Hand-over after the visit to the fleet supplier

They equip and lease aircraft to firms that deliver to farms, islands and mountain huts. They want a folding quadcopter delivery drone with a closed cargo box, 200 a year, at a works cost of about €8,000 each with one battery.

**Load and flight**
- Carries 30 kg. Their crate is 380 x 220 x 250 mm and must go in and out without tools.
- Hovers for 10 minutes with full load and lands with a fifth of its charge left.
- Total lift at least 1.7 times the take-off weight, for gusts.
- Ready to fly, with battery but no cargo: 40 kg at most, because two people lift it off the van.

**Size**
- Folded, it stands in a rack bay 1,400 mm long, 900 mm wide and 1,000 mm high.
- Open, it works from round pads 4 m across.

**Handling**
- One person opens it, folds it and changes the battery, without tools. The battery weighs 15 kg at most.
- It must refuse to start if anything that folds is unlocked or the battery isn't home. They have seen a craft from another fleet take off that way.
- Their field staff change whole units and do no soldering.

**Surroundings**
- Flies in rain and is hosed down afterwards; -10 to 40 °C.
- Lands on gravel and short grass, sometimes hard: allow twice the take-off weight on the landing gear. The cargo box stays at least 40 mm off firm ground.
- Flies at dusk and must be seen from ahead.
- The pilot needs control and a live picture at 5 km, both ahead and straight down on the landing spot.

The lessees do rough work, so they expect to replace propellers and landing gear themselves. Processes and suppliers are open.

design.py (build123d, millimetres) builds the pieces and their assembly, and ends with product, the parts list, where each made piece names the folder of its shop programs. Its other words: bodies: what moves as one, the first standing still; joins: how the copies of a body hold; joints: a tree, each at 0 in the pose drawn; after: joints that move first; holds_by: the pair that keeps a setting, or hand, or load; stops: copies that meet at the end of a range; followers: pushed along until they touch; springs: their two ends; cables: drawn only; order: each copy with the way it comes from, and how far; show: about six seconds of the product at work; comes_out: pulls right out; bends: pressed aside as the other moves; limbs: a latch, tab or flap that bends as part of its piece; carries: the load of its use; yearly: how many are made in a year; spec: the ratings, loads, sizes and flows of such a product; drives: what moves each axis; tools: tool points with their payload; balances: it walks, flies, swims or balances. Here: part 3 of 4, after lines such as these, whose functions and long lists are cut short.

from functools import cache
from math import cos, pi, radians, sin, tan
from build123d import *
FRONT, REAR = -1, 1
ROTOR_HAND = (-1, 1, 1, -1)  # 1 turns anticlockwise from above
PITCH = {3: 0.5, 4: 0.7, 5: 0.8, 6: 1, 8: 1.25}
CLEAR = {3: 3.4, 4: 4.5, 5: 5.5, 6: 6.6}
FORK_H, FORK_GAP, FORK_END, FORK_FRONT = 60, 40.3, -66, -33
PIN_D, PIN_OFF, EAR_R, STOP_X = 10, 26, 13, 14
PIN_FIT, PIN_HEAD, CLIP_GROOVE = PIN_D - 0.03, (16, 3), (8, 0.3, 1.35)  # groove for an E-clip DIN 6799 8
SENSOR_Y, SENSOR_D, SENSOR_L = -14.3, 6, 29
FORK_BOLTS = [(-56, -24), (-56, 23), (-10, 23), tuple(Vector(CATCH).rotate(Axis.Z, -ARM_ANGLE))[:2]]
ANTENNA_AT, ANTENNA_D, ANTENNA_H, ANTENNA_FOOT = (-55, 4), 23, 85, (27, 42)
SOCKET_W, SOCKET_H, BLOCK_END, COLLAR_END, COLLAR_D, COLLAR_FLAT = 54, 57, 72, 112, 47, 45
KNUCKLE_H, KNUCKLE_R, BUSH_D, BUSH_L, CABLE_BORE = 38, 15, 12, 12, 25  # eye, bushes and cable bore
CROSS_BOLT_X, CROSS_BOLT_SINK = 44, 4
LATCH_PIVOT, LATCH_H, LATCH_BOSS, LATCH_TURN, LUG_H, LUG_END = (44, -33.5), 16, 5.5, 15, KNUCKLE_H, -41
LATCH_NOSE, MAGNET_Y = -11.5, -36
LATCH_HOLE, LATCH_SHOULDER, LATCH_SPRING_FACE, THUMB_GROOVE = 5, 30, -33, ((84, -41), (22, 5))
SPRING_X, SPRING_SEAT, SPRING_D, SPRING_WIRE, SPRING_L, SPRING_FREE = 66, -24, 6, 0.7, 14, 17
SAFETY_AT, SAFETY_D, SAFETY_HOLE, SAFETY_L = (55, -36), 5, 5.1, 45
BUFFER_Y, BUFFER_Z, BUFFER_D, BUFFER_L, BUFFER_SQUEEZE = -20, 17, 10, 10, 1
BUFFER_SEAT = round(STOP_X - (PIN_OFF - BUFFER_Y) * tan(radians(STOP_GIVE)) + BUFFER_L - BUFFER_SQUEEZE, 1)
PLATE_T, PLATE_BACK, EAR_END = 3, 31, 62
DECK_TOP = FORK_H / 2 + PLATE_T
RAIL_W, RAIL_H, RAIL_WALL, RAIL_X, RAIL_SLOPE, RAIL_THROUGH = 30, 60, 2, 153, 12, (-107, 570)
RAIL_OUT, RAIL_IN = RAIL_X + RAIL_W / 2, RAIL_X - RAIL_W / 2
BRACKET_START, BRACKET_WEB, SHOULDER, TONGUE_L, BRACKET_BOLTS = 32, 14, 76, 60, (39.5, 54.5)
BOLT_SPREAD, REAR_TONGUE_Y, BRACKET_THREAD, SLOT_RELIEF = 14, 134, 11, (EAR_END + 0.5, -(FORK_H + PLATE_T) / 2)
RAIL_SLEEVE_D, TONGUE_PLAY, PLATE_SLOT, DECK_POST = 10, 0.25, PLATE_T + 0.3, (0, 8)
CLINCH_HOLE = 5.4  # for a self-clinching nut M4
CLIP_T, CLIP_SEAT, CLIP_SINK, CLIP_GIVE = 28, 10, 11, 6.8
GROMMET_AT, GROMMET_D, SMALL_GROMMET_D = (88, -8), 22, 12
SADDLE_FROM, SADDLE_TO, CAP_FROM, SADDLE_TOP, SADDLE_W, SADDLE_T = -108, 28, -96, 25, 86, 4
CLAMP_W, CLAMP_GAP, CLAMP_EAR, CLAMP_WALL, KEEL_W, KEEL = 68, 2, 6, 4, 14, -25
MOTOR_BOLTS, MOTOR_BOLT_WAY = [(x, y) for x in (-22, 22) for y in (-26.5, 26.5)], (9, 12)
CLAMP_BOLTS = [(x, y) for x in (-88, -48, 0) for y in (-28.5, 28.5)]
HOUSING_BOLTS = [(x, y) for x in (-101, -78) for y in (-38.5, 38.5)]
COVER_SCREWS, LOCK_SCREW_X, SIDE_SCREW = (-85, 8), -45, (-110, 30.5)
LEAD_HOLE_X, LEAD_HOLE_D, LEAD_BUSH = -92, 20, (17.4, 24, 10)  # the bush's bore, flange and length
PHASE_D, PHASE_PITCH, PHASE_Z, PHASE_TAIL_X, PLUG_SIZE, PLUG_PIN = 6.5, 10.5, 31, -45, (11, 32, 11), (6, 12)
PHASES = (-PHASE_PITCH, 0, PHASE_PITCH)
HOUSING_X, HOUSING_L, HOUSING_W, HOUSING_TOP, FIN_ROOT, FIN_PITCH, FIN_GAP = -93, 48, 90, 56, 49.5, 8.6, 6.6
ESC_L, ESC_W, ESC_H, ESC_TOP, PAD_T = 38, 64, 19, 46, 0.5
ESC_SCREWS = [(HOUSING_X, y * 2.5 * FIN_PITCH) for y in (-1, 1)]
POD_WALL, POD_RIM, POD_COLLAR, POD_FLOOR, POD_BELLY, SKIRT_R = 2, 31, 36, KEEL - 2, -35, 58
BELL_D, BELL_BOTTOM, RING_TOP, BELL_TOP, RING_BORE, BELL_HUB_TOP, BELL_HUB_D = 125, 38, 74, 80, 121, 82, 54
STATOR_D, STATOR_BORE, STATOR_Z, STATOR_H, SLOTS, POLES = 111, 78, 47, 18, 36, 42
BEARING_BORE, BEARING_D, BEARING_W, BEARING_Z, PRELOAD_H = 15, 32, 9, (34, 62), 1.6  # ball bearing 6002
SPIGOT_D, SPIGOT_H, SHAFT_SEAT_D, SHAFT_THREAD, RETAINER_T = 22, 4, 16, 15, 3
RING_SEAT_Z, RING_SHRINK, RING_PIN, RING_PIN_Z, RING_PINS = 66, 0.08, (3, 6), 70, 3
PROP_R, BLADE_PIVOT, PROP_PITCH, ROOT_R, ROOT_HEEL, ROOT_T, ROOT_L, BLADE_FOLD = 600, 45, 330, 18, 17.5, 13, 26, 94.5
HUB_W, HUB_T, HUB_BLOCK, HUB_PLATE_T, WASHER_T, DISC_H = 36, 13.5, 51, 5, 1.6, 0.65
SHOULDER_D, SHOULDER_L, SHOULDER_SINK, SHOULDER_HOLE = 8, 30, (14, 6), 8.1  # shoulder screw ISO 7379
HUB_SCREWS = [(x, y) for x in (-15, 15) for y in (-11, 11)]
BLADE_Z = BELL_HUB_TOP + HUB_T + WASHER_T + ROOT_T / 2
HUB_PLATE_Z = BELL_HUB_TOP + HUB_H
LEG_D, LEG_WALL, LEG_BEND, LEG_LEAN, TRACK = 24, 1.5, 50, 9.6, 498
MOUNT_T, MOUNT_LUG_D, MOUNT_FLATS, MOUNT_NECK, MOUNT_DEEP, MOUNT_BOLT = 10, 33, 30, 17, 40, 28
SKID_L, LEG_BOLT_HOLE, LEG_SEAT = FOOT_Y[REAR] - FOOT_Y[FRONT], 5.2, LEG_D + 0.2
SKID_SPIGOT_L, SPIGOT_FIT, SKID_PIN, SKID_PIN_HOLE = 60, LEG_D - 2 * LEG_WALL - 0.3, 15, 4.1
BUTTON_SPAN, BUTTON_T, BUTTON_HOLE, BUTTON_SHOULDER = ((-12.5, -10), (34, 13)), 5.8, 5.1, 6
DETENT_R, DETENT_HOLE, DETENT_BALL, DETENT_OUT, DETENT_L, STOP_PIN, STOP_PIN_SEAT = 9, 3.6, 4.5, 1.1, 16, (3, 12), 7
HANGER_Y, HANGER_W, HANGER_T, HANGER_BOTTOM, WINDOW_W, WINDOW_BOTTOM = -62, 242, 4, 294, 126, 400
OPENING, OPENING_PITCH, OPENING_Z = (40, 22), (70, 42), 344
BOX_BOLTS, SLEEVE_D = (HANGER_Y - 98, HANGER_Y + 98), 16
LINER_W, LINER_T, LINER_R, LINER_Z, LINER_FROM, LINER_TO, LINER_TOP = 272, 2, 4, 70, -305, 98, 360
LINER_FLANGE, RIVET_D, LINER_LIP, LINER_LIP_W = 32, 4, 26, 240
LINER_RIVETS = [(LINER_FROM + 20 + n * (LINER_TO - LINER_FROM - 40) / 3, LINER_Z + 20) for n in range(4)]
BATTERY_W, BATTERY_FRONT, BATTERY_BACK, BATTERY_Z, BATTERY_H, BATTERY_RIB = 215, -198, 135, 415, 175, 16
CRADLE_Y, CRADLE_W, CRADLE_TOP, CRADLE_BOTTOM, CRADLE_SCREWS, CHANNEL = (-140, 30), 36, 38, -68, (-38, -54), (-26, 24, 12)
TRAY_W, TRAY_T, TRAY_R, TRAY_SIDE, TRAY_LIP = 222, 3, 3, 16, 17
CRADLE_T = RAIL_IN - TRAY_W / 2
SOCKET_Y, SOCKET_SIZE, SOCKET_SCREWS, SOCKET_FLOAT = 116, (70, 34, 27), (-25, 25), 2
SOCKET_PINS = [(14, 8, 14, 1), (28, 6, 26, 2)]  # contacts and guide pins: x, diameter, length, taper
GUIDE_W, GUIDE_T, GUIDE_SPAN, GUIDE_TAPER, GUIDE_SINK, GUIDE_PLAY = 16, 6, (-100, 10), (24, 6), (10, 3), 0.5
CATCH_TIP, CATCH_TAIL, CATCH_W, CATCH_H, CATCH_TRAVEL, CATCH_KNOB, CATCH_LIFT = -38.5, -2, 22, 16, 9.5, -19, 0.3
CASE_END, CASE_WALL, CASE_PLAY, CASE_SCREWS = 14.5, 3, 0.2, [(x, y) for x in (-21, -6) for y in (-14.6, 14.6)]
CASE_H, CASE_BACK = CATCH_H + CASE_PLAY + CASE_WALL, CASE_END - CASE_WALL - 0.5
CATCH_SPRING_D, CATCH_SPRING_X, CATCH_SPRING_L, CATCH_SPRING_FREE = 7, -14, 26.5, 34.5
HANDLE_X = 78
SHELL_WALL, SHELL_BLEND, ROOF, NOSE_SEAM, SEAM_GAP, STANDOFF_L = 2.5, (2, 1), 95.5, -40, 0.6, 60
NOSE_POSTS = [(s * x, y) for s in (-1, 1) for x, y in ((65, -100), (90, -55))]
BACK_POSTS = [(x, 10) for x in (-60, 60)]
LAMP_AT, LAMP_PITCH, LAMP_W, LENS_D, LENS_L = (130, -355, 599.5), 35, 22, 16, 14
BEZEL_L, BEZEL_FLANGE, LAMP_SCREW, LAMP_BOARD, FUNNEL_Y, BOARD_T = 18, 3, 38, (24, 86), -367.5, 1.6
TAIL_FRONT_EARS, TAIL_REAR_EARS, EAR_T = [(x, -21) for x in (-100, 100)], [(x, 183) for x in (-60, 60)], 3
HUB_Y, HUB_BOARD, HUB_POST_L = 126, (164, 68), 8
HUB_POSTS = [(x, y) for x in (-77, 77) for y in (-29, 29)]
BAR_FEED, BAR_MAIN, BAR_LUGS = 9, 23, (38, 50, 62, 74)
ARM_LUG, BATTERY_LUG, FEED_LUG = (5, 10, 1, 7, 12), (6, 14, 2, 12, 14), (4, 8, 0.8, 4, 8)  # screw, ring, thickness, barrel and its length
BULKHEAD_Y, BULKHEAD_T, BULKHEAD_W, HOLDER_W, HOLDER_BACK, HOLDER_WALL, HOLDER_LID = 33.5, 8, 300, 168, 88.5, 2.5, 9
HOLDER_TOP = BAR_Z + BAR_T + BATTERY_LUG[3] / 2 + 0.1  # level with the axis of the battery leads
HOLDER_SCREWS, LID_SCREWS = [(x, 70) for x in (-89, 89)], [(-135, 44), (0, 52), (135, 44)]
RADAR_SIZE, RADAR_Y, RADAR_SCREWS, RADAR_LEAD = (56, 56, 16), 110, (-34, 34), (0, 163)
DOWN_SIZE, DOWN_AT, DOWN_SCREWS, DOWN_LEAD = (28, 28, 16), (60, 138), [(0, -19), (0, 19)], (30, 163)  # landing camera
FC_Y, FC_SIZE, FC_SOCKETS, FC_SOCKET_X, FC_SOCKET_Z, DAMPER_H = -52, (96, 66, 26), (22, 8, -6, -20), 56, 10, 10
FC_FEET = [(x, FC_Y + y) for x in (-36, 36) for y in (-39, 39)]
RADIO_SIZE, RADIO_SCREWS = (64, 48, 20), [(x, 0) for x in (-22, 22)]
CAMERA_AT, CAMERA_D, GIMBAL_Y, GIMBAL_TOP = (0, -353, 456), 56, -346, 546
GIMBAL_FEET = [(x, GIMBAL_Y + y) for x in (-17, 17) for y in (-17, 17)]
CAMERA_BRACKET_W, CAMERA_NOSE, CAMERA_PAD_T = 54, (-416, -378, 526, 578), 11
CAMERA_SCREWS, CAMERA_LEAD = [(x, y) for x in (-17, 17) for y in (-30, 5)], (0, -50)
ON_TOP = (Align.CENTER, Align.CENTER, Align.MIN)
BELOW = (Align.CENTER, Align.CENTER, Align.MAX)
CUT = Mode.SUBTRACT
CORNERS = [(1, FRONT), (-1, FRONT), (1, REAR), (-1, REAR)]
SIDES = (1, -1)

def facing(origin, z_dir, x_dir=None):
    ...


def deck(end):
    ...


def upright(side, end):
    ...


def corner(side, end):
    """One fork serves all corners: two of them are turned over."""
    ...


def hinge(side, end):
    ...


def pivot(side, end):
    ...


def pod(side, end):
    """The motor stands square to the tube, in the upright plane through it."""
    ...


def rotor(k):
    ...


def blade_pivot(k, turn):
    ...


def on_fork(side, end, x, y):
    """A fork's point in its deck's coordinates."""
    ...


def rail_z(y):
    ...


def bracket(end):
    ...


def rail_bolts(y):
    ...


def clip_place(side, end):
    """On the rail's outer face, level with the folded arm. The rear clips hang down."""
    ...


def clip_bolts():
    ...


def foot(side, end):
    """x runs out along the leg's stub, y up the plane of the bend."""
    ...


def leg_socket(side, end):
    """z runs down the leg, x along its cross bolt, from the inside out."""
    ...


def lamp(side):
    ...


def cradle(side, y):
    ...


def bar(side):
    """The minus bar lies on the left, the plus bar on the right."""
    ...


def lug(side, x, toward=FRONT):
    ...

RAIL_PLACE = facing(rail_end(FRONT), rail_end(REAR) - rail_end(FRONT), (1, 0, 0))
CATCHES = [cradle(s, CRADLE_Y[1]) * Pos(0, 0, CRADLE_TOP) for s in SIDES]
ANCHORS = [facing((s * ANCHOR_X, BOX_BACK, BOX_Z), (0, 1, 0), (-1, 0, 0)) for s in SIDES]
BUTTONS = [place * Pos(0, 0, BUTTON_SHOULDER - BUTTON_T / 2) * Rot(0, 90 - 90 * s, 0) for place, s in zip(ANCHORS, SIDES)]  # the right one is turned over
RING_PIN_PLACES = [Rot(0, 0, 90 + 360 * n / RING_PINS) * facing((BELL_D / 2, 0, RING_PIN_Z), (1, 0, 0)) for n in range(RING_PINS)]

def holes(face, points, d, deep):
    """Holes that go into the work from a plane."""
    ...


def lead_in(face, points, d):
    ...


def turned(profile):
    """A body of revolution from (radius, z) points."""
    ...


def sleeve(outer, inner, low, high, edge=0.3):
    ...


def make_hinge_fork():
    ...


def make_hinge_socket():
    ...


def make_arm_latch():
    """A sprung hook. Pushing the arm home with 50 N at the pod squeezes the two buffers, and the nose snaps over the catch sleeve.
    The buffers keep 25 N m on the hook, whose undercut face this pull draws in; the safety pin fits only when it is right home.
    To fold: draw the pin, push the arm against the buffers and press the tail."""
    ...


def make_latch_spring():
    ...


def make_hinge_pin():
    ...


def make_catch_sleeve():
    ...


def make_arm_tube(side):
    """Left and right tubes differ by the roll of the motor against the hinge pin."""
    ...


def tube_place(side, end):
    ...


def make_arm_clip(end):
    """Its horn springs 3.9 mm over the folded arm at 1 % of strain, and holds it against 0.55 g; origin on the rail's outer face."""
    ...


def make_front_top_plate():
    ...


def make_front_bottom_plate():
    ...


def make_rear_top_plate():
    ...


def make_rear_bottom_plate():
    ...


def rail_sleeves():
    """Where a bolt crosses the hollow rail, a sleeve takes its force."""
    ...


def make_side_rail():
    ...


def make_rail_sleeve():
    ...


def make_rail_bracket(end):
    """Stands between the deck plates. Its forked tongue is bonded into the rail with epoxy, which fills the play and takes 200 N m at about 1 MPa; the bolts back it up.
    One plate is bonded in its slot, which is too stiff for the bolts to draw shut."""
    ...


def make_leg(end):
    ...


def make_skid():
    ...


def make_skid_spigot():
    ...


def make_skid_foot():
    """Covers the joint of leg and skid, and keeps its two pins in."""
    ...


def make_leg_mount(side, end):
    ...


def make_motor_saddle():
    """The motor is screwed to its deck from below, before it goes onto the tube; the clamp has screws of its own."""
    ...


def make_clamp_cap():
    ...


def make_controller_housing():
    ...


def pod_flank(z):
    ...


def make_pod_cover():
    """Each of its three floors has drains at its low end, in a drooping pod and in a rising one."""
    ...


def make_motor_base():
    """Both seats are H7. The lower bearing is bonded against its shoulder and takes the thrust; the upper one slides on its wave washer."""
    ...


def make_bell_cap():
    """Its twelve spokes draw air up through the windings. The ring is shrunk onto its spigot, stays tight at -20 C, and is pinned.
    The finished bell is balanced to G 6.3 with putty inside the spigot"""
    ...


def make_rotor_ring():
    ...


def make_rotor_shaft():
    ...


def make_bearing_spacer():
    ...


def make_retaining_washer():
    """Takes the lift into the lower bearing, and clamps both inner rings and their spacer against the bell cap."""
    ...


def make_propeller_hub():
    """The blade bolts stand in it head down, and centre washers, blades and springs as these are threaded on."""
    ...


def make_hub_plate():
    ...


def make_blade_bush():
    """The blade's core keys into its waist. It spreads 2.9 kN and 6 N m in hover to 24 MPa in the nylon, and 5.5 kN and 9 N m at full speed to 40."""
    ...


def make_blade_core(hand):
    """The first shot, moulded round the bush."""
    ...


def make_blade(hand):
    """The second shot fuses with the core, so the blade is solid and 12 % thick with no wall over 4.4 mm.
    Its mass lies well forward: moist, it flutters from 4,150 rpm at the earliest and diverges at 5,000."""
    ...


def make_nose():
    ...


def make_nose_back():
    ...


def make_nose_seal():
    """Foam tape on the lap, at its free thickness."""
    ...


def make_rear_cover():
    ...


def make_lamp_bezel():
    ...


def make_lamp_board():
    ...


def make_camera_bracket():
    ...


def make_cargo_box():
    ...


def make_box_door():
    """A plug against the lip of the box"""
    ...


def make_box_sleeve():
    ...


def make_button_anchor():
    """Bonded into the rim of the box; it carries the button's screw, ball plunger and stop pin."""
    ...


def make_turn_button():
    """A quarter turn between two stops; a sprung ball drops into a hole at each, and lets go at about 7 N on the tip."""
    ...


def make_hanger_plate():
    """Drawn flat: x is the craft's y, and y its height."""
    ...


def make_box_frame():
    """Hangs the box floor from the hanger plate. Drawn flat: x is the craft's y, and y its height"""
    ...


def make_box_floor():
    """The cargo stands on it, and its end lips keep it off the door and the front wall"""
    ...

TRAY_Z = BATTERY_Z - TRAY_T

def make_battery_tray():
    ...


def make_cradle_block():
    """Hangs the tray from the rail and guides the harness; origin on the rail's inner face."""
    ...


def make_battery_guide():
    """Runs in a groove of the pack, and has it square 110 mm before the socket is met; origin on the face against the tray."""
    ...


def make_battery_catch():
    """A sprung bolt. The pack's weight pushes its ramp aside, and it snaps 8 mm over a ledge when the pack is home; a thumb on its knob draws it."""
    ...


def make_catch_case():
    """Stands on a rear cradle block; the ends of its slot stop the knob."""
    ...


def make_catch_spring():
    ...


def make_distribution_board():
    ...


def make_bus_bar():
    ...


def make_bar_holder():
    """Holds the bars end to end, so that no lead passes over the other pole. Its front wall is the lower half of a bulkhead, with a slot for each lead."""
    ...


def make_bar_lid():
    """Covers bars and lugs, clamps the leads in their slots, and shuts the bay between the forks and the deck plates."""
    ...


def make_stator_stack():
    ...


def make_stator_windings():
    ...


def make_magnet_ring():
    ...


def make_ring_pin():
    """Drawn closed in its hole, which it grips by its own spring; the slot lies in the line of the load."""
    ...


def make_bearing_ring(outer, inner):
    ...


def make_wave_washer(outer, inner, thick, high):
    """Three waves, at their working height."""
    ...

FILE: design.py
def make_disc_spring(outer, inner, thick, high):
    """Pressed to its working height."""
    return turned([(outer / 2, 0), (outer / 2, thick), (inner / 2, high), (inner / 2, high - thick)])


def make_hinge_bush():
    r, seat = PIN_D / 2, (BUSH_D + 0.04) / 2  # sold oversize, for a press fit in H7
    return turned([(r, 1 - BUSH_L), (seat - 0.2, 1 - BUSH_L), (seat, 1.6 - BUSH_L), (seat, 0), (9, 0), (9, 1), (r, 1)])


def make_speed_controller():
    with BuildPart() as module:
        with BuildSketch():
            RectangleRounded(ESC_L, ESC_W, 5)
        extrude(amount=-ESC_H)
        holes(Plane.XY, [(0, y) for _, y in ESC_SCREWS], 3, 6)
        holes(Plane.YZ.offset(ESC_L / 2), [(y, PHASE_Z - ESC_TOP) for y in PHASES], PLUG_PIN[0], PLUG_PIN[1] + 0.5)
    return module.part


def make_motor_plug():
    """Origin on the face that meets the speed controller."""
    with BuildPart() as plug:
        Box(*PLUG_SIZE, align=(Align.MIN, Align.CENTER, Align.MIN))
        chamfer(plug.edges().filter_by(Axis.X), 1)
        with Locations(*(facing((0, y, PHASE_Z - SADDLE_TOP), (-1, 0, 0)) for y in PHASES)):
            add(make_disc(*PLUG_PIN))
    return plug.part


def make_lead_bush():
    bore, flange, length = LEAD_BUSH
    r, i = LEAD_HOLE_D / 2, bore / 2
    return turned([(i, -length), (r - 0.5, -length), (r, 1 - length), (r, 0), (flange / 2, 0), (flange / 2, 1.5), (i, 1.5)])


def make_safety_pin():
    """Its sprung ball and its lanyard are left out"""
    r = (SAFETY_D - 0.05) / 2
    return turned([(0, -SAFETY_L), (r - 0.8, -SAFETY_L), (r, 1 - SAFETY_L), (r, 0), (4, 0), (4, 2), (r, 3), (r, 7), (5, 9), (5, 11), (4, 12), (0, 12)])


def make_detent_body():
    """Origin on the nose."""
    return turned([(0, -DETENT_L), (3.4, -DETENT_L), (4, 0.6 - DETENT_L), (4, -0.6), (3.4, 0), (DETENT_BALL / 2 + 0.02, 0), (DETENT_BALL / 2 + 0.02, -10), (0, -10)])


def make_detent_ball():
    with BuildPart() as ball:
        Sphere(DETENT_BALL / 2)
    return ball.part


def make_thermal_pad():
    with BuildPart() as pad:
        with BuildSketch():
            RectangleRounded(ESC_L, ESC_W, 5)
        extrude(amount=PAD_T)
        holes(Pos(0, 0, PAD_T), [(0, y) for _, y in ESC_SCREWS], 4, PAD_T)
    return pad.part


def make_battery():
    length, half, middle = BATTERY_BACK - BATTERY_FRONT, BATTERY_W / 2, (BATTERY_FRONT + BATTERY_BACK) / 2
    ribbed = BATTERY_H - 28
    with BuildPart() as pack:
        with Locations((0, middle, 0)):
            Box(BATTERY_W, length, BATTERY_H, align=ON_TOP)
        chamfer(pack.edges().filter_by(Axis.Z), 8)
        chamfer(pack.edges().group_by(Axis.Z)[0] + pack.edges().group_by(Axis.Z)[-1], 3.5)
        with Locations((0, middle, 0)):
            with GridLocations(BATTERY_RIB, length, 12, 2):
                Box(7, 8, ribbed, align=ON_TOP, mode=CUT)
        with Locations(*((s * half, y, 0) for s in SIDES for y in (-172, -108, -92, -76, -60, -44, -28, -12, 66, 82, 98, 114))):
            Box(8, 7, ribbed, align=ON_TOP, mode=CUT)
        for y, high in zip(CRADLE_Y, (BATTERY_H, rail_z(CRADLE_Y[1]) + GUIDE_SPAN[1] + 2 - BATTERY_Z)):  # grooves for the guides
            with Locations(*((s * half, y, 0) for s in SIDES)):
                Box(2 * GUIDE_T + 1, GUIDE_W + 2 * GUIDE_PLAY, high, align=ON_TOP, mode=CUT)
        with Locations(*((s * half, CRADLE_Y[1], rail_z(CRADLE_Y[1]) + CRADLE_TOP - BATTERY_Z - CATCH_LIFT) for s in SIDES)):  # ledges under the catches
            Box(2 * CATCH_TRAVEL, CATCH_W + 4, BATTERY_H, align=ON_TOP, mode=CUT)
        roof = SOCKET_FLOAT + SOCKET_SIZE[2] + 0.5
        with Locations((0, SOCKET_Y + 5, 0)):
            Box(SOCKET_SIZE[0] + 4, SOCKET_SIZE[1] + 14, roof, align=ON_TOP, mode=CUT)
        for x, d, long, _ in SOCKET_PINS:
            mouths = Pos(0, SOCKET_Y, roof) * Rot(180, 0, 0), [(s * x, 0) for s in SIDES]
            holes(*mouths, d + 0.2, long + 1)
            lead_in(*mouths, d + 0.2)
        with BuildSketch(*(Plane.YZ.offset(s * HANDLE_X) for s in SIDES)):  # two handles, from which the thumbs reach the catches
            with Locations((middle, BATTERY_H)):
                RectangleRounded(150, 76, 18)
                RectangleRounded(122, 52, 10, mode=CUT)
        extrude(amount=9, both=True)
    return pack.part


def make_battery_socket():
    """It floats on two grommets, and its guide pins centre it in the pack before the contacts meet."""
    with BuildPart() as socket:
        Box(*SOCKET_SIZE, align=ON_TOP)
        chamfer(socket.edges().group_by(Axis.Z)[-1], 2)
        for x, d, long, taper in SOCKET_PINS:
            with Locations(*((s * x, 0, SOCKET_SIZE[2]) for s in SIDES)):
                add(turned([(0, 0), (d / 2, 0), (d / 2, long - 3 * taper), (d / 2 - taper, long), (0, long)]))
        holes(Rot(180, 0, 0), [(x, 0) for x in SOCKET_SCREWS], 4, 10)
    return socket.part


def make_flight_controller():
    _, length, height = FC_SIZE
    feet = [(x, y - FC_Y) for x, y in FC_FEET]
    with BuildPart() as unit:
        Box(*FC_SIZE, align=ON_TOP)
        chamfer(unit.edges().filter_by(Axis.Z), 4)
        with Locations((0, 0, height - 6)):
            with GridLocations(6, 0, 14, 1):
                Box(3.5, length, 6, align=ON_TOP, mode=CUT)
        with BuildSketch():
            with Locations(*feet):
                SlotCenterToCenter(4, 11, rotation=90)
        extrude(amount=3)
        with Locations(*((0, y, FC_SOCKET_Z) for y in FC_SOCKETS)):  # round sockets on both ends
            Cylinder(5, 2 * FC_SOCKET_X, rotation=(0, 90, 0))
        holes(Pos(0, 0, 3), feet, CLEAR[3], 3)
    return unit.part


def case(size):
    with BuildPart() as body:
        Box(*size, align=BELOW)
        fillet(body.edges().filter_by(Axis.Z), 5)
        chamfer(body.edges().group_by(Axis.Z)[0], 1.5)
    return body.part


def make_radio():
    with BuildPart() as radio:
        add(case(RADIO_SIZE))
        holes(Plane.XY, RADIO_SCREWS, 3, 7)  # M3
    return radio.part


def make_height_radar():
    with BuildPart() as radar:
        add(case(RADAR_SIZE))
        with BuildSketch():
            SlotCenterToCenter(RADAR_SCREWS[1] - RADAR_SCREWS[0], 10)
        extrude(amount=-EAR_T)
        holes(Plane.XY, [(x, 0) for x in RADAR_SCREWS], CLEAR[3], EAR_T)
    return radar.part


def make_landing_camera():
    """Looks down behind the box, where the tilting camera can't see; it is no deeper than the radar beside it."""
    with BuildPart() as camera:
        add(case(DOWN_SIZE))
        with BuildSketch():
            SlotCenterToCenter(2 * DOWN_SCREWS[1][1], 10, rotation=90)
        extrude(amount=-EAR_T)
        holes(Plane.XY, DOWN_SCREWS, CLEAR[3], EAR_T)
        holes(Pos(0, 0, -DOWN_SIZE[2]) * Rot(180, 0, 0), [(0, 0)], 14, 1)  # window
    return camera.part


def make_antenna():
    """Its lead has a plug of 4 mm, which passes the M8 thread; it is screwed in with the lead loose, before the covers go on."""
    r, (foot_d, foot_h) = ANTENNA_D / 2, ANTENNA_FOOT
    return turned([(2.2, -12), (4, -12), (4, 0), (foot_d / 2, 0), (foot_d / 2, foot_h - 14), (r, foot_h), (r - 1, ANTENNA_H - 2), (r - 3, ANTENNA_H), (0, ANTENNA_H), (0, -2), (2.2, -2)])


def make_camera_yoke():
    """Origin on the tilt axis."""
    y, top, r = GIMBAL_Y - CAMERA_AT[1], GIMBAL_TOP - CAMERA_AT[2], CAMERA_D / 2
    with BuildPart() as yoke:
        with BuildSketch(Plane.XY.offset(top)):
            with Locations((0, y)):
                RectangleRounded(46, 46, 6)
        extrude(amount=-5)
        with Locations((0, y, 0)):
            add(turned([(0, r + 5), (13, r + 5), (13, 43), (16, 43), (16, 56), (15, 56), (15, 58), (16, 58), (16, 74), (12, 78), (12, top - 1), (0, top - 1)]))
        with BuildSketch(Plane.XZ.offset(9)):
            with Locations((0, 0)):
                RectangleRounded(2 * r + 15, 2 * r + 20, 16)
                RectangleRounded(2 * r + 1, 2 * r + 6, 12, mode=CUT)
            split(bisect_by=Plane.XZ, keep=Keep.BOTTOM)
        extrude(amount=-20)
        for s in SIDES:
            with Locations(facing((s * (r + 0.5), 0, 0), (s, 0, 0))):
                add(turned([(4, 0), (14, 0), (14, 6), (11, 9), (0, 9), (0, 6), (4, 6)]))
            holes(facing((s * (r + 6.5), 0, 0), (s, 0, 0)), [(0, 0)], 8, 7)
        holes(Pos(0, 0, top), [(x, fy - CAMERA_AT[1]) for x, fy in GIMBAL_FEET], 3, 5)
    return yoke.part


def make_camera_head():
    r = CAMERA_D / 2
    with BuildPart() as head:
        Sphere(r)
        Cylinder(12, CAMERA_D + 0.8, rotation=(0, 90, 0))
        Cylinder(3.97, CAMERA_D + 12, rotation=(0, 90, 0))
        with Locations(Rot(90, 0, 0)):
            add(turned([(0, 0), (17, 0), (17, r - 3), (16, r - 2), (13, r - 2), (13, r + 1), (0, r + 1)]))  # lens ring
        with Locations(Rot(90, 0, 0) * Pos(0, 0, 13)):
            add(sleeve(CAMERA_D, CAMERA_D - 9, 0, 1), mode=CUT)  # seam of the two shells
        holes(Rot(90, 0, 0) * Pos(0, 0, r + 1), [(0, 0)], 20, 3)
    return head.part


def make_disc(d, high):
    with BuildPart() as disc:
        Cylinder(d / 2, high, align=ON_TOP)
        chamfer(disc.edges().filter_by(GeomType.CIRCLE), min(0.1 * d, 0.1 * high, 0.5))
    return disc.part


def make_damper():
    return turned([(0, -5), (1.5, -5), (1.5, 0), (4, 0), (4, DAMPER_H), (1.5, DAMPER_H), (1.5, DAMPER_H - 5), (0, DAMPER_H - 5)])


def make_grommet(d, bore, flange):
    with BuildPart() as grommet:
        with Locations((0, 0, -1), (0, 0, PLATE_T + 1)):
            Cylinder(flange / 2, 2)
        fillet(grommet.edges().filter_by(GeomType.CIRCLE), 0.8)
        Cylinder(d / 2, PLATE_T, align=ON_TOP)
        holes(Pos(0, 0, PLATE_T + 2), [(0, 0)], bore, PLATE_T + 4)
    return grommet.part


def make_cable_lug(m, ring, thick, barrel, length):
    with BuildPart() as part:
        with BuildSketch():
            Circle(ring / 2)
            Rectangle(ring, barrel * 0.7, align=(Align.MIN, Align.CENTER))
            Circle(m / 2 + 0.15, mode=CUT)
        extrude(amount=thick)
        with Locations((ring * 0.75, 0, barrel / 2 + 0.1)):
            Cylinder(barrel / 2, length, rotation=(0, 90, 0), align=ON_TOP)
    return part.part


# ---------------------------------------------------------------- standard parts

def hexagon(flats, low, high, mode=Mode.ADD):
    with BuildSketch(Plane.XY.offset(low)) as section:
        RegularPolygon(flats / 2, 6, major_radius=False)
    extrude(section.sketch, amount=high - low, mode=mode)


def headed(profile, key, top):
    with BuildPart() as screw:
        add(turned(profile))
        hexagon(key, 0.45 * top, top, CUT)
    return screw.part


def shank(m, length):
    return [(0, -length), (0.38 * m, -length), (m / 2, 0.12 * m - length), (m / 2, 0)]


@cache
def make_cap_screw(m, length):
    r, key = {3: (2.75, 2.5), 4: (3.5, 3), 5: (4.25, 4), 6: (5, 5)}[m]
    return headed([*shank(m, length), (r, 0), (r, 0.9 * m), (0.9 * r, m), (0, m)], key, m)


@cache
def make_button_screw(m, length):
    r, key = {3: (2.85, 2), 4: (3.8, 2.5), 5: (4.75, 3), 6: (5.25, 4)}[m]
    return headed([*shank(m, length), (r, 0), (r, 0.08 * m), (0.9 * r, 0.22 * m), (0.5 * r, 0.55 * m), (0, 0.55 * m)], key, 0.55 * m)


def make_tapping_screw(length):
    return turned([(0, -length), (0.3, -length), (1.45, 2.3 - length), (1.45, 0), (2.75, 0), (2.75, 1.4), (1.8, 2.4), (0, 2.4)])


def make_shoulder_screw(d, length, m, thread, neck, head, high):
    r = (d - 0.03) / 2  # f9
    with BuildPart() as screw:
        add(turned([(0, -thread), (0.4 * m, -thread), (m / 2, 0.1 * m - thread), (m / 2, -neck), (0.38 * m, -neck), (0.38 * m, 0), (r, 0), (r, length),
                    (head / 2, length), (head / 2, length + high - 0.5), (head / 2 - 0.5, length + high), (0, length + high)]))
        hexagon(d / 2, length + 0.4 * high, length + high, CUT)
    return screw.part


def make_lock_nut(m):
    flats, body, high = {5: (8, 4.7, 6.2), 6: (10, 5.2, 7)}[m]
    with BuildPart() as nut:
        hexagon(flats, 0, body)
        Cylinder(0.43 * flats, high, align=ON_TOP)
        holes(Pos(0, 0, high), [(0, 0)], m, high)
    return nut.part


def make_clinch_nut():
    return turned([(2, -0.9), (CLINCH_HOLE / 2, -0.9), (CLINCH_HOLE / 2, 0), (3.95, 0), (3.95, 2), (2, 2)])


def make_standoff(m, flats, length, stud=0):
    with BuildPart() as post:
        hexagon(flats, 0, length)
        holes(Pos(0, 0, length), [(0, 0)], m, min(10, length - 2))
        if stud:
            Cylinder(m / 2, stud, align=BELOW)
        else:
            holes(Rot(180, 0, 0), [(0, 0)], m, 10)
    return post.part


def make_e_clip():
    with BuildPart() as clip:
        with BuildSketch():
            Circle(8)
            Circle(4, mode=CUT)
            Polygon((0, -3.3), (9, -4), (9, 4), (0, 3.3), align=None, mode=CUT)
        extrude(amount=1)
    return clip.part


def make_rivet(d, grip):
    r, head, high = d / 2, 0.875 * d, 0.6 * d
    return turned([(0, -grip - high), (0.6 * head, -grip - 0.7 * high), (head, -grip), (r, -grip), (r, 0), (head, 0), (0.6 * head, 0.7 * high), (0, high)])


def make_washer(outer, inner, thick):
    with BuildPart() as washer:
        Cylinder(outer / 2, thick, align=ON_TOP)
        holes(Pos(0, 0, thick), [(0, 0)], inner, thick)
    return washer.part


# ---------------------------------------------------------------- where the copies go

FLIP = Rot(180, 0, 0)
ARMS = range(4)
PODS = [pod(*c) for c in CORNERS]
HINGES = [hinge(*c) for c in CORNERS]
ROTORS = [rotor(k) for k in ARMS]
PIVOTS = [blade_pivot(k, turn) for k in ARMS for turn in (0, 180)]
FRONT_DECK, REAR_DECK = deck(FRONT), deck(REAR)
HUB = REAR_DECK * Pos(0, HUB_Y, -FORK_H / 2 + HUB_POST_L)
CLIPS = [clip_place(*c) for c in CORNERS]
GUIDES = [cradle(s, y) * facing((-CRADLE_T - TRAY_T, 0, 0), (-1, 0, 0), (0, -1, 0)) for s in SIDES for y in CRADLE_Y]
SAFETIES = [p * facing((*SAFETY_AT, -s * e * LUG_H / 2), (0, 0, -s * e)) for p, (s, e) in zip(HINGES, CORNERS)]  # each from above
SOCKET_MOUNTS = [Pos(x, SOCKET_Y, TRAY_Z) for x in SOCKET_SCREWS]


def spots(places, points, z=0, turn=Location()):
    return [place * Pos(*p, z) * turn for place in places for p in points]


CLINCH_NUTS = spots([FRONT_DECK], CAMERA_SCREWS, -FORK_H / 2) + spots([REAR_DECK], TAIL_FRONT_EARS, FORK_H / 2, FLIP) + spots([REAR_DECK], TAIL_REAR_EARS, -DECK_TOP, FLIP)


def sideways(x, points, inward=False):
    """Places on both flanks, x from the middle, that face outward."""
    return [facing((s * x, y, z), (-s if inward else s, 0, 0)) for s in SIDES for y, z in points]


if __name__ == "__main__":
    fork, socket, latch, blade = make_hinge_fork(), make_hinge_socket(), make_arm_latch(), {h: make_blade(h) for h in SIDES}
    tube, leg, rail_bracket = {s: make_arm_tube(s) for s in SIDES}, {e: make_leg(e) for e in (FRONT, REAR)}, {e: make_rail_bracket(e) for e in (FRONT, REAR)}
    rail, hanger, clip, block, skid, spigot, skid_foot = make_side_rail(), make_hanger_plate(), {e: make_arm_clip(e) for e in (FRONT, REAR)}, make_cradle_block(), make_skid(), make_skid_spigot(), make_skid_foot()
    saddle, cap, cover, housing, base, bell, ring = (make_motor_saddle(), make_clamp_cap(), make_pod_cover(), make_controller_housing(), make_motor_base(), make_bell_cap(),
                                                     make_rotor_ring())
    stack, windings, magnets, hub, hub_plate = make_stator_stack(), make_stator_windings(), make_magnet_ring(), make_propeller_hub(), make_hub_plate()
    cap_screw, button_screw = make_cap_screw, make_button_screw
    top, washers = FORK_H / 2, BELL_HUB_TOP + HUB_T
    assembly = Compound(children=[
        FRONT_DECK * Pos(0, 0, top) * make_front_top_plate(),  # Front top plate-1
        FRONT_DECK * Pos(0, 0, -DECK_TOP) * make_front_bottom_plate(),  # Front bottom plate-1
        REAR_DECK * Pos(0, 0, top) * make_rear_top_plate(),  # Rear top plate-1
        REAR_DECK * Pos(0, 0, -DECK_TOP) * make_rear_bottom_plate(),  # Rear bottom plate-1
        *[Pos(s * RAIL_X, 0, 0) * RAIL_PLACE * rail for s in SIDES],  # Side rail
        *[bracket(FRONT) * Pos(s * RAIL_X, 0, 0) * rail_bracket[FRONT] for s in SIDES],  # Front rail bracket
        *[bracket(REAR) * Pos(s * RAIL_X, 0, 0) * rail_bracket[REAR] for s in SIDES],  # Rear rail bracket

        *[p * cap_screw(6, 75) for p in spots([bracket(FRONT), bracket(REAR)], [(s * RAIL_X, y) for s in SIDES for y in BRACKET_BOLTS], DECK_TOP)],  # Bracket bolt
        *[p * button_screw(6, 40) for p in sideways(RAIL_OUT, rail_bolts(REAR_TONGUE_Y))],  # Tongue bolt
        *[p * make_lock_nut(6) for p in sideways(RAIL_IN, rail_bolts(REAR_TONGUE_Y), True)],  # Tongue nut
        REAR_DECK * Pos(*DECK_POST, -top) * make_standoff(4, 7, FORK_H),  # Deck post-1
        *[p * button_screw(4, 10) for p in spots([REAR_DECK, REAR_DECK * Rot(0, 180, 0)], [DECK_POST], DECK_TOP)],  # Deck post screw
        *[p * make_clinch_nut() for p in CLINCH_NUTS],  # Clinch nut
        *[corner(*c) * fork for c in CORNERS],  # Hinge fork
        *[corner(*c) * Pos(FORK_BOLTS[3]) * make_catch_sleeve() for c in CORNERS],  # Catch sleeve
        *[corner(*c) * facing((FORK_END, SENSOR_Y, 0), (1, 0, 0)) * make_disc(SENSOR_D, SENSOR_L) for c in CORNERS],  # Lock sensor
        *[deck(e) * Pos(*on_fork(s, e, *p), DECK_TOP) * cap_screw(6, 75) for s, e in CORNERS for p in FORK_BOLTS],  # Corner bolt
        *[pivot(*c) * make_hinge_pin() for c in CORNERS],  # Hinge pin
        *[pivot(s, e) * Pos(0, 0, -top - CLIP_GROOVE[2]) * Rot(0, 0, 90 + 90 * s) * make_e_clip() for s, e in CORNERS],  # Pin clip
        *[p * make_rail_sleeve() for p in sideways(RAIL_IN, rail_sleeves())],  # Rail sleeve
        *[p * clip[FRONT] for p in CLIPS[:2]],  # Arm clip
        *[p * clip[REAR] for p in CLIPS[2:]],  # Rear arm clip
        *[p * cap_screw(6, 50) for p in sideways(RAIL_OUT + CLIP_SEAT, clip_bolts())],  # Clip bolt
        *[p * make_washer(12, 6.4, WASHER_T) for p in sideways(RAIL_IN, clip_bolts(), True)],  # Clip washer
        *[p * make_lock_nut(6) for p in sideways(RAIL_IN - WASHER_T, clip_bolts(), True)],  # Clip nut

        upright(1, FRONT) * make_leg_mount(1, FRONT),  # Front left leg mount-1
        upright(-1, FRONT) * make_leg_mount(-1, FRONT),  # Front right leg mount-1
        upright(1, REAR) * make_leg_mount(1, REAR),  # Rear left leg mount-1
        upright(-1, REAR) * make_leg_mount(-1, REAR),  # Rear right leg mount-1
        *[foot(s, FRONT) * leg[FRONT] for s in SIDES],  # Front leg
        *[foot(s, REAR) * leg[REAR] for s in SIDES],  # Rear leg
        *[foot(s, REAR) * Pos(-SKID_L / 2, 0, 0) * skid for s in SIDES],  # Skid
        *[foot(*c) * Rot(0, 90, 0) * spigot for c in CORNERS],  # Skid spigot
        *[foot(*c) * Rot(0, 90, 0) * skid_foot for c in CORNERS],  # Skid foot
        *[p * make_disc(4, LEG_D) for p in spots([foot(*c) for c in CORNERS], [(s * SKID_PIN, 0) for s in SIDES], -LEG_D / 2)],  # Skid pin
        *[leg_socket(*c) * facing((MOUNT_FLATS / 2, 0, MOUNT_BOLT), (1, 0, 0)) * button_screw(5, 40) for c in CORNERS],  # Leg bolt
        *[leg_socket(*c) * facing((-MOUNT_FLATS / 2, 0, MOUNT_BOLT), (-1, 0, 0)) * make_lock_nut(5) for c in CORNERS],  # Leg nut

        *[p * socket for p in HINGES],  # Hinge socket
        *[p * facing((0, PIN_OFF, s * KNUCKLE_H / 2), (0, 0, s)) * make_hinge_bush() for p in HINGES for s in SIDES],  # Hinge bush
        *[p * latch for p in HINGES],  # Arm latch
        *[p * make_shoulder_screw(LATCH_HOLE, LATCH_SHOULDER, 4, 8, 2, 9, 4) for p in spots(HINGES, [LATCH_PIVOT], LUG_H / 2 - LATCH_SHOULDER)],  # Latch pivot
        *[p * facing((SPRING_X, SPRING_SEAT, 0), (0, -1, 0)) * make_latch_spring() for p in HINGES],  # Latch spring
        *[p * facing((LATCH_NOSE, MAGNET_Y, 0), (1, 0, 0)) * make_disc(4, 2) for p in HINGES],  # Latch magnet
        *[p * facing((BUFFER_SEAT, BUFFER_Y, s * BUFFER_Z), (-1, 0, 0)) * make_disc(BUFFER_D, BUFFER_L) for p in HINGES for s in SIDES],  # Arm buffer
        *[p * make_safety_pin() for p in SAFETIES],  # Safety pin
        *[tube_place(1, e) * tube[1] for e in (FRONT, REAR)],  # Left arm tube
        *[tube_place(-1, e) * tube[-1] for e in (FRONT, REAR)],  # Right arm tube
        *[p * cap_screw(5, 50) for p in spots(HINGES, [(CROSS_BOLT_X, 0)], SOCKET_H / 2 - CROSS_BOLT_SINK)],  # Tube bolt

        *[p * saddle for p in PODS],  # Motor saddle
        *[p * cap for p in PODS],  # Clamp cap
        *[p * cap_screw(5, 12) for p in spots(PODS, MOTOR_BOLTS, SADDLE_TOP - SADDLE_T, FLIP)],  # Motor screw
        *[p * cap_screw(4, 16) for p in spots(PODS, CLAMP_BOLTS, -CLAMP_GAP / 2 - CLAMP_EAR, FLIP)],  # Clamp screw
        *[p * housing for p in PODS],  # Controller housing
        *[p * Pos(HOUSING_X, 0, ESC_TOP) * make_speed_controller() for p in PODS],  # Speed controller
        *[p * Pos(HOUSING_X, 0, ESC_TOP) * make_thermal_pad() for p in PODS],  # Thermal pad
        *[p * Pos(HOUSING_X + ESC_L / 2, 0, SADDLE_TOP) * make_motor_plug() for p in PODS],  # Motor plug
        *[p * Pos(LEAD_HOLE_X, 0, SADDLE_TOP) * make_lead_bush() for p in PODS],  # Lead bush
        *[p * cap_screw(3, 8) for p in spots(PODS, ESC_SCREWS, FIN_ROOT)],  # Controller screw
        *[p * cap_screw(4, 10) for p in spots(PODS, HOUSING_BOLTS, SADDLE_TOP - SADDLE_T, FLIP)],  # Housing screw
        *[p * cover for p in PODS],  # Pod cover
        *[p * button_screw(4, 6) for p in spots(PODS, [(x, 0) for x in COVER_SCREWS], POD_FLOOR, FLIP)],  # Pod screw
        *[p * button_screw(4, 10) for p in spots(PODS, [(LOCK_SCREW_X, 0)], POD_FLOOR, FLIP)],  # Pod lock screw
        *[p * facing((SIDE_SCREW[0], s * pod_flank(SIDE_SCREW[1] + 1), SIDE_SCREW[1]), (0, s, 0)) * button_screw(4, 8) for p in PODS for s in SIDES],  # Pod side screw

        *[p * base for p in PODS],  # Motor base
        *[p * Pos(0, 0, STATOR_Z) * stack for p in PODS],  # Stator stack
        *[p * Pos(0, 0, STATOR_Z) * windings for p in PODS],  # Stator windings
        *[p * Pos(0, 0, z) * make_bearing_ring(BEARING_D, 21) for p in PODS for z in BEARING_Z],  # Bearing outer ring
        *[p * Pos(0, 0, z) * make_bearing_ring(20.4, BEARING_BORE) for p in PODS for z in BEARING_Z],  # Bearing inner ring
        *[p * Pos(0, 0, BEARING_Z[1] - PRELOAD_H) * make_wave_washer(31.6, 26.4, 0.4, PRELOAD_H) for p in PODS],  # Preload washer
        *[p * make_bearing_spacer() for p in ROTORS],  # Bearing spacer
        *[p * make_rotor_shaft() for p in ROTORS],  # Rotor shaft
        *[p * make_retaining_washer() for p in ROTORS],  # Retaining washer
        *[p * button_screw(6, 16) for p in spots(ROTORS, [(0, 0)], BEARING_Z[0] - RETAINER_T, FLIP)],  # Retaining screw
        *[p * bell for p in ROTORS],  # Bell cap
        *[p * ring for p in ROTORS],  # Rotor ring
        *[p * place * FLIP * make_ring_pin() for p in ROTORS for place in RING_PIN_PLACES],  # Ring pin
        *[p * Pos(0, 0, STATOR_Z) * magnets for p in ROTORS],  # Magnet ring
        *[p * Pos(0, 0, BELL_HUB_TOP) * hub for p in ROTORS],  # Propeller hub
        *[p * Pos(0, 0, HUB_PLATE_Z) * hub_plate for p in ROTORS],  # Hub plate
        *[p * cap_screw(4, 45) for p in spots(ROTORS, HUB_SCREWS, HUB_PLATE_Z + HUB_PLATE_T)],  # Hub screw
        *[p * Pos(0, 0, HUB_PLATE_Z + HUB_PLATE_T) * FLIP * make_shoulder_screw(SHOULDER_D, SHOULDER_L, 6, 11, 2.6, 13, 5.5) for p in PIVOTS],  # Blade bolt
        *[p * Pos(0, 0, HUB_PLATE_Z + HUB_PLATE_T) * make_washer(12, 6.4, WASHER_T) for p in PIVOTS],  # Blade nut washer
        *[p * Pos(0, 0, HUB_PLATE_Z + HUB_PLATE_T + WASHER_T) * make_lock_nut(6) for p in PIVOTS],  # Blade nut
        *[p * Pos(0, 0, BLADE_Z) * make_blade_bush() for p in PIVOTS],  # Blade bush
        *[p * Pos(0, 0, z) * make_washer(16, 8.4, WASHER_T) for p in PIVOTS for z in (washers, BLADE_Z + ROOT_T / 2)],  # Blade washer
        *[p * place * make_disc_spring(16, 8.2, 0.4, DISC_H) for p in PIVOTS for place in (Pos(0, 0, HUB_PLATE_Z - 2 * DISC_H), Pos(0, 0, HUB_PLATE_Z) * FLIP)],  # Blade disc spring
        *[p * Pos(0, 0, BLADE_Z) * make_blade_core(-1) for n, p in enumerate(PIVOTS) if ROTOR_HAND[n // 2] < 0],  # Clockwise blade core
        *[p * Pos(0, 0, BLADE_Z) * make_blade_core(1) for n, p in enumerate(PIVOTS) if ROTOR_HAND[n // 2] > 0],  # Anticlockwise blade core
        *[p * Pos(0, 0, BLADE_Z) * blade[-1] for n, p in enumerate(PIVOTS) if ROTOR_HAND[n // 2] < 0],  # Clockwise blade
        *[p * Pos(0, 0, BLADE_Z) * blade[1] for n, p in enumerate(PIVOTS) if ROTOR_HAND[n // 2] > 0],  # Anticlockwise blade

        make_nose(),  # Nose-1
        FRONT_DECK * make_nose_back(),  # Nose back-1
        FRONT_DECK * make_nose_seal(),  # Nose seal-1
        *[p * make_standoff(4, 7, STANDOFF_L) for p in spots([FRONT_DECK], NOSE_POSTS + BACK_POSTS, DECK_TOP)],  # Nose post
        *[p * button_screw(4, 10) for p in spots([FRONT_DECK], NOSE_POSTS + BACK_POSTS, top, FLIP)],  # Post screw
        *[p * button_screw(4, 10) for p in spots([FRONT_DECK], NOSE_POSTS + BACK_POSTS, ROOF)],  # Nose screw
        *[lamp(s) * make_lamp_bezel() for s in SIDES],  # Lamp bezel
        *[lamp(s) * Pos(0, 0, -BOARD_T) * make_lamp_board() for s in SIDES],  # Lamp board
        *[p * make_disc(LENS_D, LENS_L) for p in spots(map(lamp, SIDES), [(0, s * LAMP_PITCH / 2) for s in SIDES], BEZEL_L - LENS_L)],  # Lamp lens
        *[p * make_tapping_screw(13) for p in spots(map(lamp, SIDES), [(0, s * LAMP_SCREW) for s in SIDES], -BOARD_T, FLIP)],  # Lamp screw
        *[FRONT_DECK * Pos(*on_fork(s, FRONT, *ANTENNA_AT), DECK_TOP) * make_antenna() for s in SIDES],  # Antenna
        *[FRONT_DECK * Pos(s * GROMMET_AT[0], GROMMET_AT[1], top) * make_grommet(GROMMET_D, 16, 27) for s in SIDES],  # Grommet
        *[p * make_grommet(SMALL_GROMMET_D, 5, 15) for p in (FRONT_DECK * Pos(*CAMERA_LEAD, -DECK_TOP), REAR_DECK * Pos(*RADAR_LEAD, -DECK_TOP), *SOCKET_MOUNTS, REAR_DECK * Pos(*DOWN_LEAD, -DECK_TOP))],  # Small grommet
        FRONT_DECK * Pos(0, FC_Y, DECK_TOP + DAMPER_H) * make_flight_controller(),  # Flight controller-1
        *[p * make_damper() for p in spots([FRONT_DECK], FC_FEET, DECK_TOP) + spots([Location()], GIMBAL_FEET, GIMBAL_TOP)],  # Damper
        *[p * button_screw(3, 6) for p in spots([FRONT_DECK], FC_FEET, DECK_TOP + DAMPER_H + 3)],  # Flight controller screw
        FRONT_DECK * Pos(0, 0, top) * make_radio(),  # Radio-1
        *[p * button_screw(3, 8) for p in spots([FRONT_DECK], RADIO_SCREWS, DECK_TOP)],  # Radio screw
        make_camera_bracket(),  # Camera bracket-1
        *[p * button_screw(4, 16) for p in spots([FRONT_DECK], CAMERA_SCREWS, -DECK_TOP - CAMERA_PAD_T, FLIP)],  # Camera bracket screw
        *[p * button_screw(3, 8) for p in spots([Location()], GIMBAL_FEET, GIMBAL_TOP + DAMPER_H + 4)],  # Camera screw
        Pos(CAMERA_AT) * make_camera_yoke(),  # Camera yoke-1
        Pos(CAMERA_AT) * make_camera_head(),  # Camera head-1
        Pos(CAMERA_AT) * Rot(90, 0, 0) * Pos(0, 0, CAMERA_D / 2 - 2) * make_disc(20, 2),  # Camera window-1

        REAR_DECK * make_rear_cover(),  # Rear cover-1
        *[p * button_screw(4, 8) for p in spots([REAR_DECK], TAIL_FRONT_EARS, DECK_TOP + EAR_T) + spots([REAR_DECK], TAIL_REAR_EARS, EAR_T - top)],  # Rear cover screw
        HUB * make_distribution_board(),  # Distribution board-1
        *[p * make_standoff(3, 5.5, HUB_POST_L, 4) for p in spots([HUB], HUB_POSTS, -HUB_POST_L)],  # Board post
        *[p * button_screw(3, 6) for p in spots([HUB], HUB_POSTS, BOARD_T)],  # Board screw
        REAR_DECK * make_bar_holder(),  # Bar holder-1
        *[p * button_screw(3, 6) for p in spots([REAR_DECK], HOLDER_SCREWS, EAR_T - top)],  # Holder screw
        *[bar(s) * make_bus_bar() for s in SIDES],  # Bus bar
        *[lug(s, x) * make_cable_lug(*ARM_LUG) for s in SIDES for x in BAR_LUGS],  # Arm lug
        *[lug(s, x) * Pos(0, 0, ARM_LUG[2]) * cap_screw(5, 8) for s in SIDES for x in BAR_LUGS],  # Arm lug screw
        *[lug(s, BAR_MAIN) * make_cable_lug(*BATTERY_LUG) for s in SIDES],  # Battery lug
        *[lug(s, BAR_MAIN) * Pos(0, 0, BATTERY_LUG[2]) * cap_screw(6, 8) for s in SIDES],  # Battery lug screw
        *[lug(s, BAR_FEED, REAR) * make_cable_lug(*FEED_LUG) for s in SIDES],  # Feed lug
        *[lug(s, BAR_FEED, REAR) * Pos(0, 0, FEED_LUG[2]) * button_screw(4, 8) for s in SIDES],  # Bar screw
        REAR_DECK * make_bar_lid(),  # Bar lid-1
        *[p * cap_screw(3, 30) for p in spots([REAR_DECK], LID_SCREWS, HOLDER_TOP + HOLDER_LID)],  # Lid screw
        REAR_DECK * Pos(0, RADAR_Y, -DECK_TOP) * make_height_radar(),  # Height radar-1
        *[p * button_screw(3, 6) for p in spots([REAR_DECK], [(x, RADAR_Y) for x in RADAR_SCREWS], -DECK_TOP - EAR_T, FLIP)],  # Radar screw
        REAR_DECK * Pos(*DOWN_AT, -DECK_TOP) * make_landing_camera(),  # Landing camera-1
        *[p * button_screw(3, 6) for p in spots([REAR_DECK * Pos(*DOWN_AT)], DOWN_SCREWS, -DECK_TOP - EAR_T, FLIP)],  # Landing camera screw

        *[cradle(s, y) * block for s in SIDES for y in CRADLE_Y],  # Cradle block
        make_battery_tray(),  # Battery tray-1
        *[p * make_battery_guide() for p in GUIDES],  # Battery guide
        *[p * button_screw(5, 16) for p in spots(GUIDES, [(0, z) for z in CRADLE_SCREWS], GUIDE_T - GUIDE_SINK[1])],  # Tray screw
        *[p * make_catch_case() for p in CATCHES],  # Catch case
        *[p * cap_screw(3, 25) for p in spots(CATCHES, CASE_SCREWS, CASE_H)],  # Case screw
        *[p * make_battery_catch() for p in CATCHES],  # Battery catch
        *[p * Pos(CATCH_KNOB, 0, CATCH_H) * make_shoulder_screw(5, 10, 4, 8, 2, 9, 4) for p in CATCHES],  # Catch knob
        *[p * facing((CATCH_SPRING_X, 0, CATCH_H / 2), (1, 0, 0)) * make_catch_spring() for p in CATCHES],  # Catch spring
        Pos(0, SOCKET_Y, BATTERY_Z + SOCKET_FLOAT) * make_battery_socket(),  # Battery socket-1
        *[p * Pos(0, 0, -SOCKET_FLOAT) * FLIP * make_washer(15, 5.3, 1) for p in SOCKET_MOUNTS],  # Socket washer
        *[p * Pos(0, 0, TRAY_T + SOCKET_FLOAT) * FLIP * make_shoulder_screw(5, 8, 4, 8, 2, 9, 4) for p in SOCKET_MOUNTS],  # Socket screw
        Pos(0, 0, BATTERY_Z) * make_battery(),  # Battery-1
        *[facing((x, 0, 0), (1, 0, 0), (0, 1, 0)) * hanger for x in (RAIL_OUT, -RAIL_OUT - HANGER_T)],  # Hanger plate
        *[p * button_screw(6, 45) for p in sideways(RAIL_OUT + HANGER_T, [p for y in CRADLE_Y for p in rail_bolts(y)])],  # Hanger bolt
        make_cargo_box(),  # Cargo box-1
        make_box_floor(),  # Box floor-1
        *[facing((x, 0, 0), (1, 0, 0), (0, 1, 0)) * make_box_frame() for x in (LINER_W / 2 - LINER_T, -LINER_W / 2)],  # Box frame
        *[p * make_rivet(RIVET_D, 2 * LINER_T) for p in sideways(LINER_W / 2, LINER_RIVETS)],  # Box rivet
        make_box_door(),  # Box door-1
        *[p * make_box_sleeve() for p in sideways(LINER_W / 2, [(y, OPENING_Z) for y in BOX_BOLTS])],  # Box sleeve
        *[p * button_screw(6, 50) for p in sideways(RAIL_OUT + HANGER_T, [(y, OPENING_Z) for y in BOX_BOLTS])],  # Box bolt
        *[p * make_washer(12, 6.4, WASHER_T) for p in sideways(LINER_W / 2 - LINER_T, [(y, OPENING_Z) for y in BOX_BOLTS], True)],  # Box washer
        *[p * make_lock_nut(6) for p in sideways(LINER_W / 2 - LINER_T - WASHER_T, [(y, OPENING_Z) for y in BOX_BOLTS], True)],  # Box nut
        *[p * make_button_anchor() for p in ANCHORS],  # Button anchor
        *[p * Pos(0, DETENT_R, 0) * make_detent_body() for p in ANCHORS],  # Detent body
        *[p * Pos(0, DETENT_R, DETENT_OUT - DETENT_BALL / 2) * make_detent_ball() for p in ANCHORS],  # Detent ball
        *[p * Pos(0, -DETENT_R, -STOP_PIN_SEAT) * make_disc(*STOP_PIN) for p in ANCHORS],  # Button stop
        *[p * make_turn_button() for p in BUTTONS],  # Turn button
        *[p * make_shoulder_screw(5, BUTTON_SHOULDER, 4, 8, 2, 9, 4) for p in ANCHORS],  # Button screw
    ])


# ---------------------------------------------------------------- product

ARM_NAMES = ["front left", "front right", "rear left", "rear right"]
BLACK, GREY, BLUE = "#26262a anodised aluminium", "#5c5b62 anodised aluminium", "#8db3e2 plastic"
ALLOY, SHEET = "aluminium 6061-T6", "aluminium 5052-H32"
UP = Vector(0, 0, 1)
PUSHED_HOME = -0.6  # the fold at which the hook comes free


def made(name, material, finish, **more):
    return {name: {"folder": name.lower().replace(" ", "_"), "material": material, "finish": finish, **more}}


def unit(name, bought, material, finish, grams, **more):
    return {name: {"bought": bought, "material": material, "finish": finish, "grams": grams, **more}}


def standard(size, *names, finish="blackened steel"):
    return {name: {"bought": size, "finish": finish} for name in names}


def thread(m, start, end, male=False):
    return {"male": male, "d": m, "pitch": PITCH[m], "from": list(start), "to": list(end)}


def inserts(m, points, start, end):
    return [thread(m, (*p, start), (*p, end)) for p in points]


def frame_post(name, length):
    return unit(name, f"aluminium frame post, hexagon 7 x {length}, tapped M4 at both ends", "aluminium", "aluminium", 6.2, threads=[*inserts(4, [(0, 0)], 0, 10), *inserts(4, [(0, 0)], length, length - 10)])


def one(name, k):
    return f"{name}-{k + 1}"


def set_of(name, k, count):
    """The k-th set of so many copies."""
    return [one(name, k * count + n) for n in range(count)]


def every(name, count):
    return set_of(name, 0, count)


def clip_of(k):
    return one("Arm clip" if k < 2 else "Rear arm clip", k % 2)


def tube_of(k):
    return one("Left arm tube" if CORNERS[k][0] > 0 else "Right arm tube", k // 2)


def blades_of(k, shot="blade"):
    return set_of(f"Anticlockwise {shot}" if ROTOR_HAND[k] > 0 else f"Clockwise {shot}", k // 2, 2)


def blade_pieces(k, n):
    """From the inside out: bush, core and skin."""
    return [one("Blade bush", 2 * k + n), blades_of(k, "blade core")[n], blades_of(k)[n]]


def leg_of(k):
    return one("Front leg" if k < 2 else "Rear leg", k % 2)


def mount_of(k):
    return f"{ARM_NAMES[k].capitalize()} leg mount-1"


def of_arm(k, counts):
    return [copy for name, count in counts.items() for copy in set_of(name, k, count)]


ON_ARM = {"Hinge socket": 1, "Hinge bush": 2, "Arm buffer": 2, "Latch pivot": 1, "Latch spring": 1, "Tube bolt": 1, "Motor saddle": 1, "Clamp cap": 1, "Motor screw": 4, "Clamp screw": 6,
          "Controller housing": 1, "Speed controller": 1, "Thermal pad": 1, "Controller screw": 2, "Housing screw": 4, "Motor plug": 1, "Lead bush": 1, "Pod cover": 1, "Pod screw": 2,
          "Pod lock screw": 1, "Pod side screw": 2, "Motor base": 1, "Stator stack": 1, "Stator windings": 1, "Bearing outer ring": 2, "Preload washer": 1}
ON_ROTOR = {"Bearing inner ring": 2, "Bearing spacer": 1, "Rotor shaft": 1, "Retaining washer": 1, "Retaining screw": 1, "Bell cap": 1, "Rotor ring": 1, "Ring pin": RING_PINS, "Magnet ring": 1,
            "Propeller hub": 1, "Hub plate": 1, "Hub screw": 4, "Blade bolt": 2, "Blade nut washer": 2, "Blade nut": 2, "Blade washer": 4, "Blade disc spring": 4}
CATCH_NAMES, BUTTON_NAMES, DETENT_NAMES = ([f"{side} {name}" for side in ("left", "right")] for name in ("battery catch", "door button", "door detent"))
PLUNGER = "ball plunger M8 x 16, slot, stainless, 15 to 30 N"
STATOR = "wound stator 111 x 18, 36 slots, 92 rpm/V, 14S, varnished, with 8 AWG silicone leads"
CAMERA = "1080p ball camera with geared tilt servo and potentiometer, 12 V 4 W"


def put(copies, source=None, travel=30, **more):
    step = {"put": [copies] if isinstance(copies, str) else copies, **more}
    return step if source is None else {**step, "from": Vector(source), "travel": travel}


def group(name, *steps):
    return {"group": name, "steps": list(steps)}


def flanks(name, count, travel, inward=False):
    """The left copies come from the left and the right ones from the right."""
    return [put(set_of(name, n, count), (-s if inward else s, 0, 0), travel) for n, s in enumerate(SIDES)]
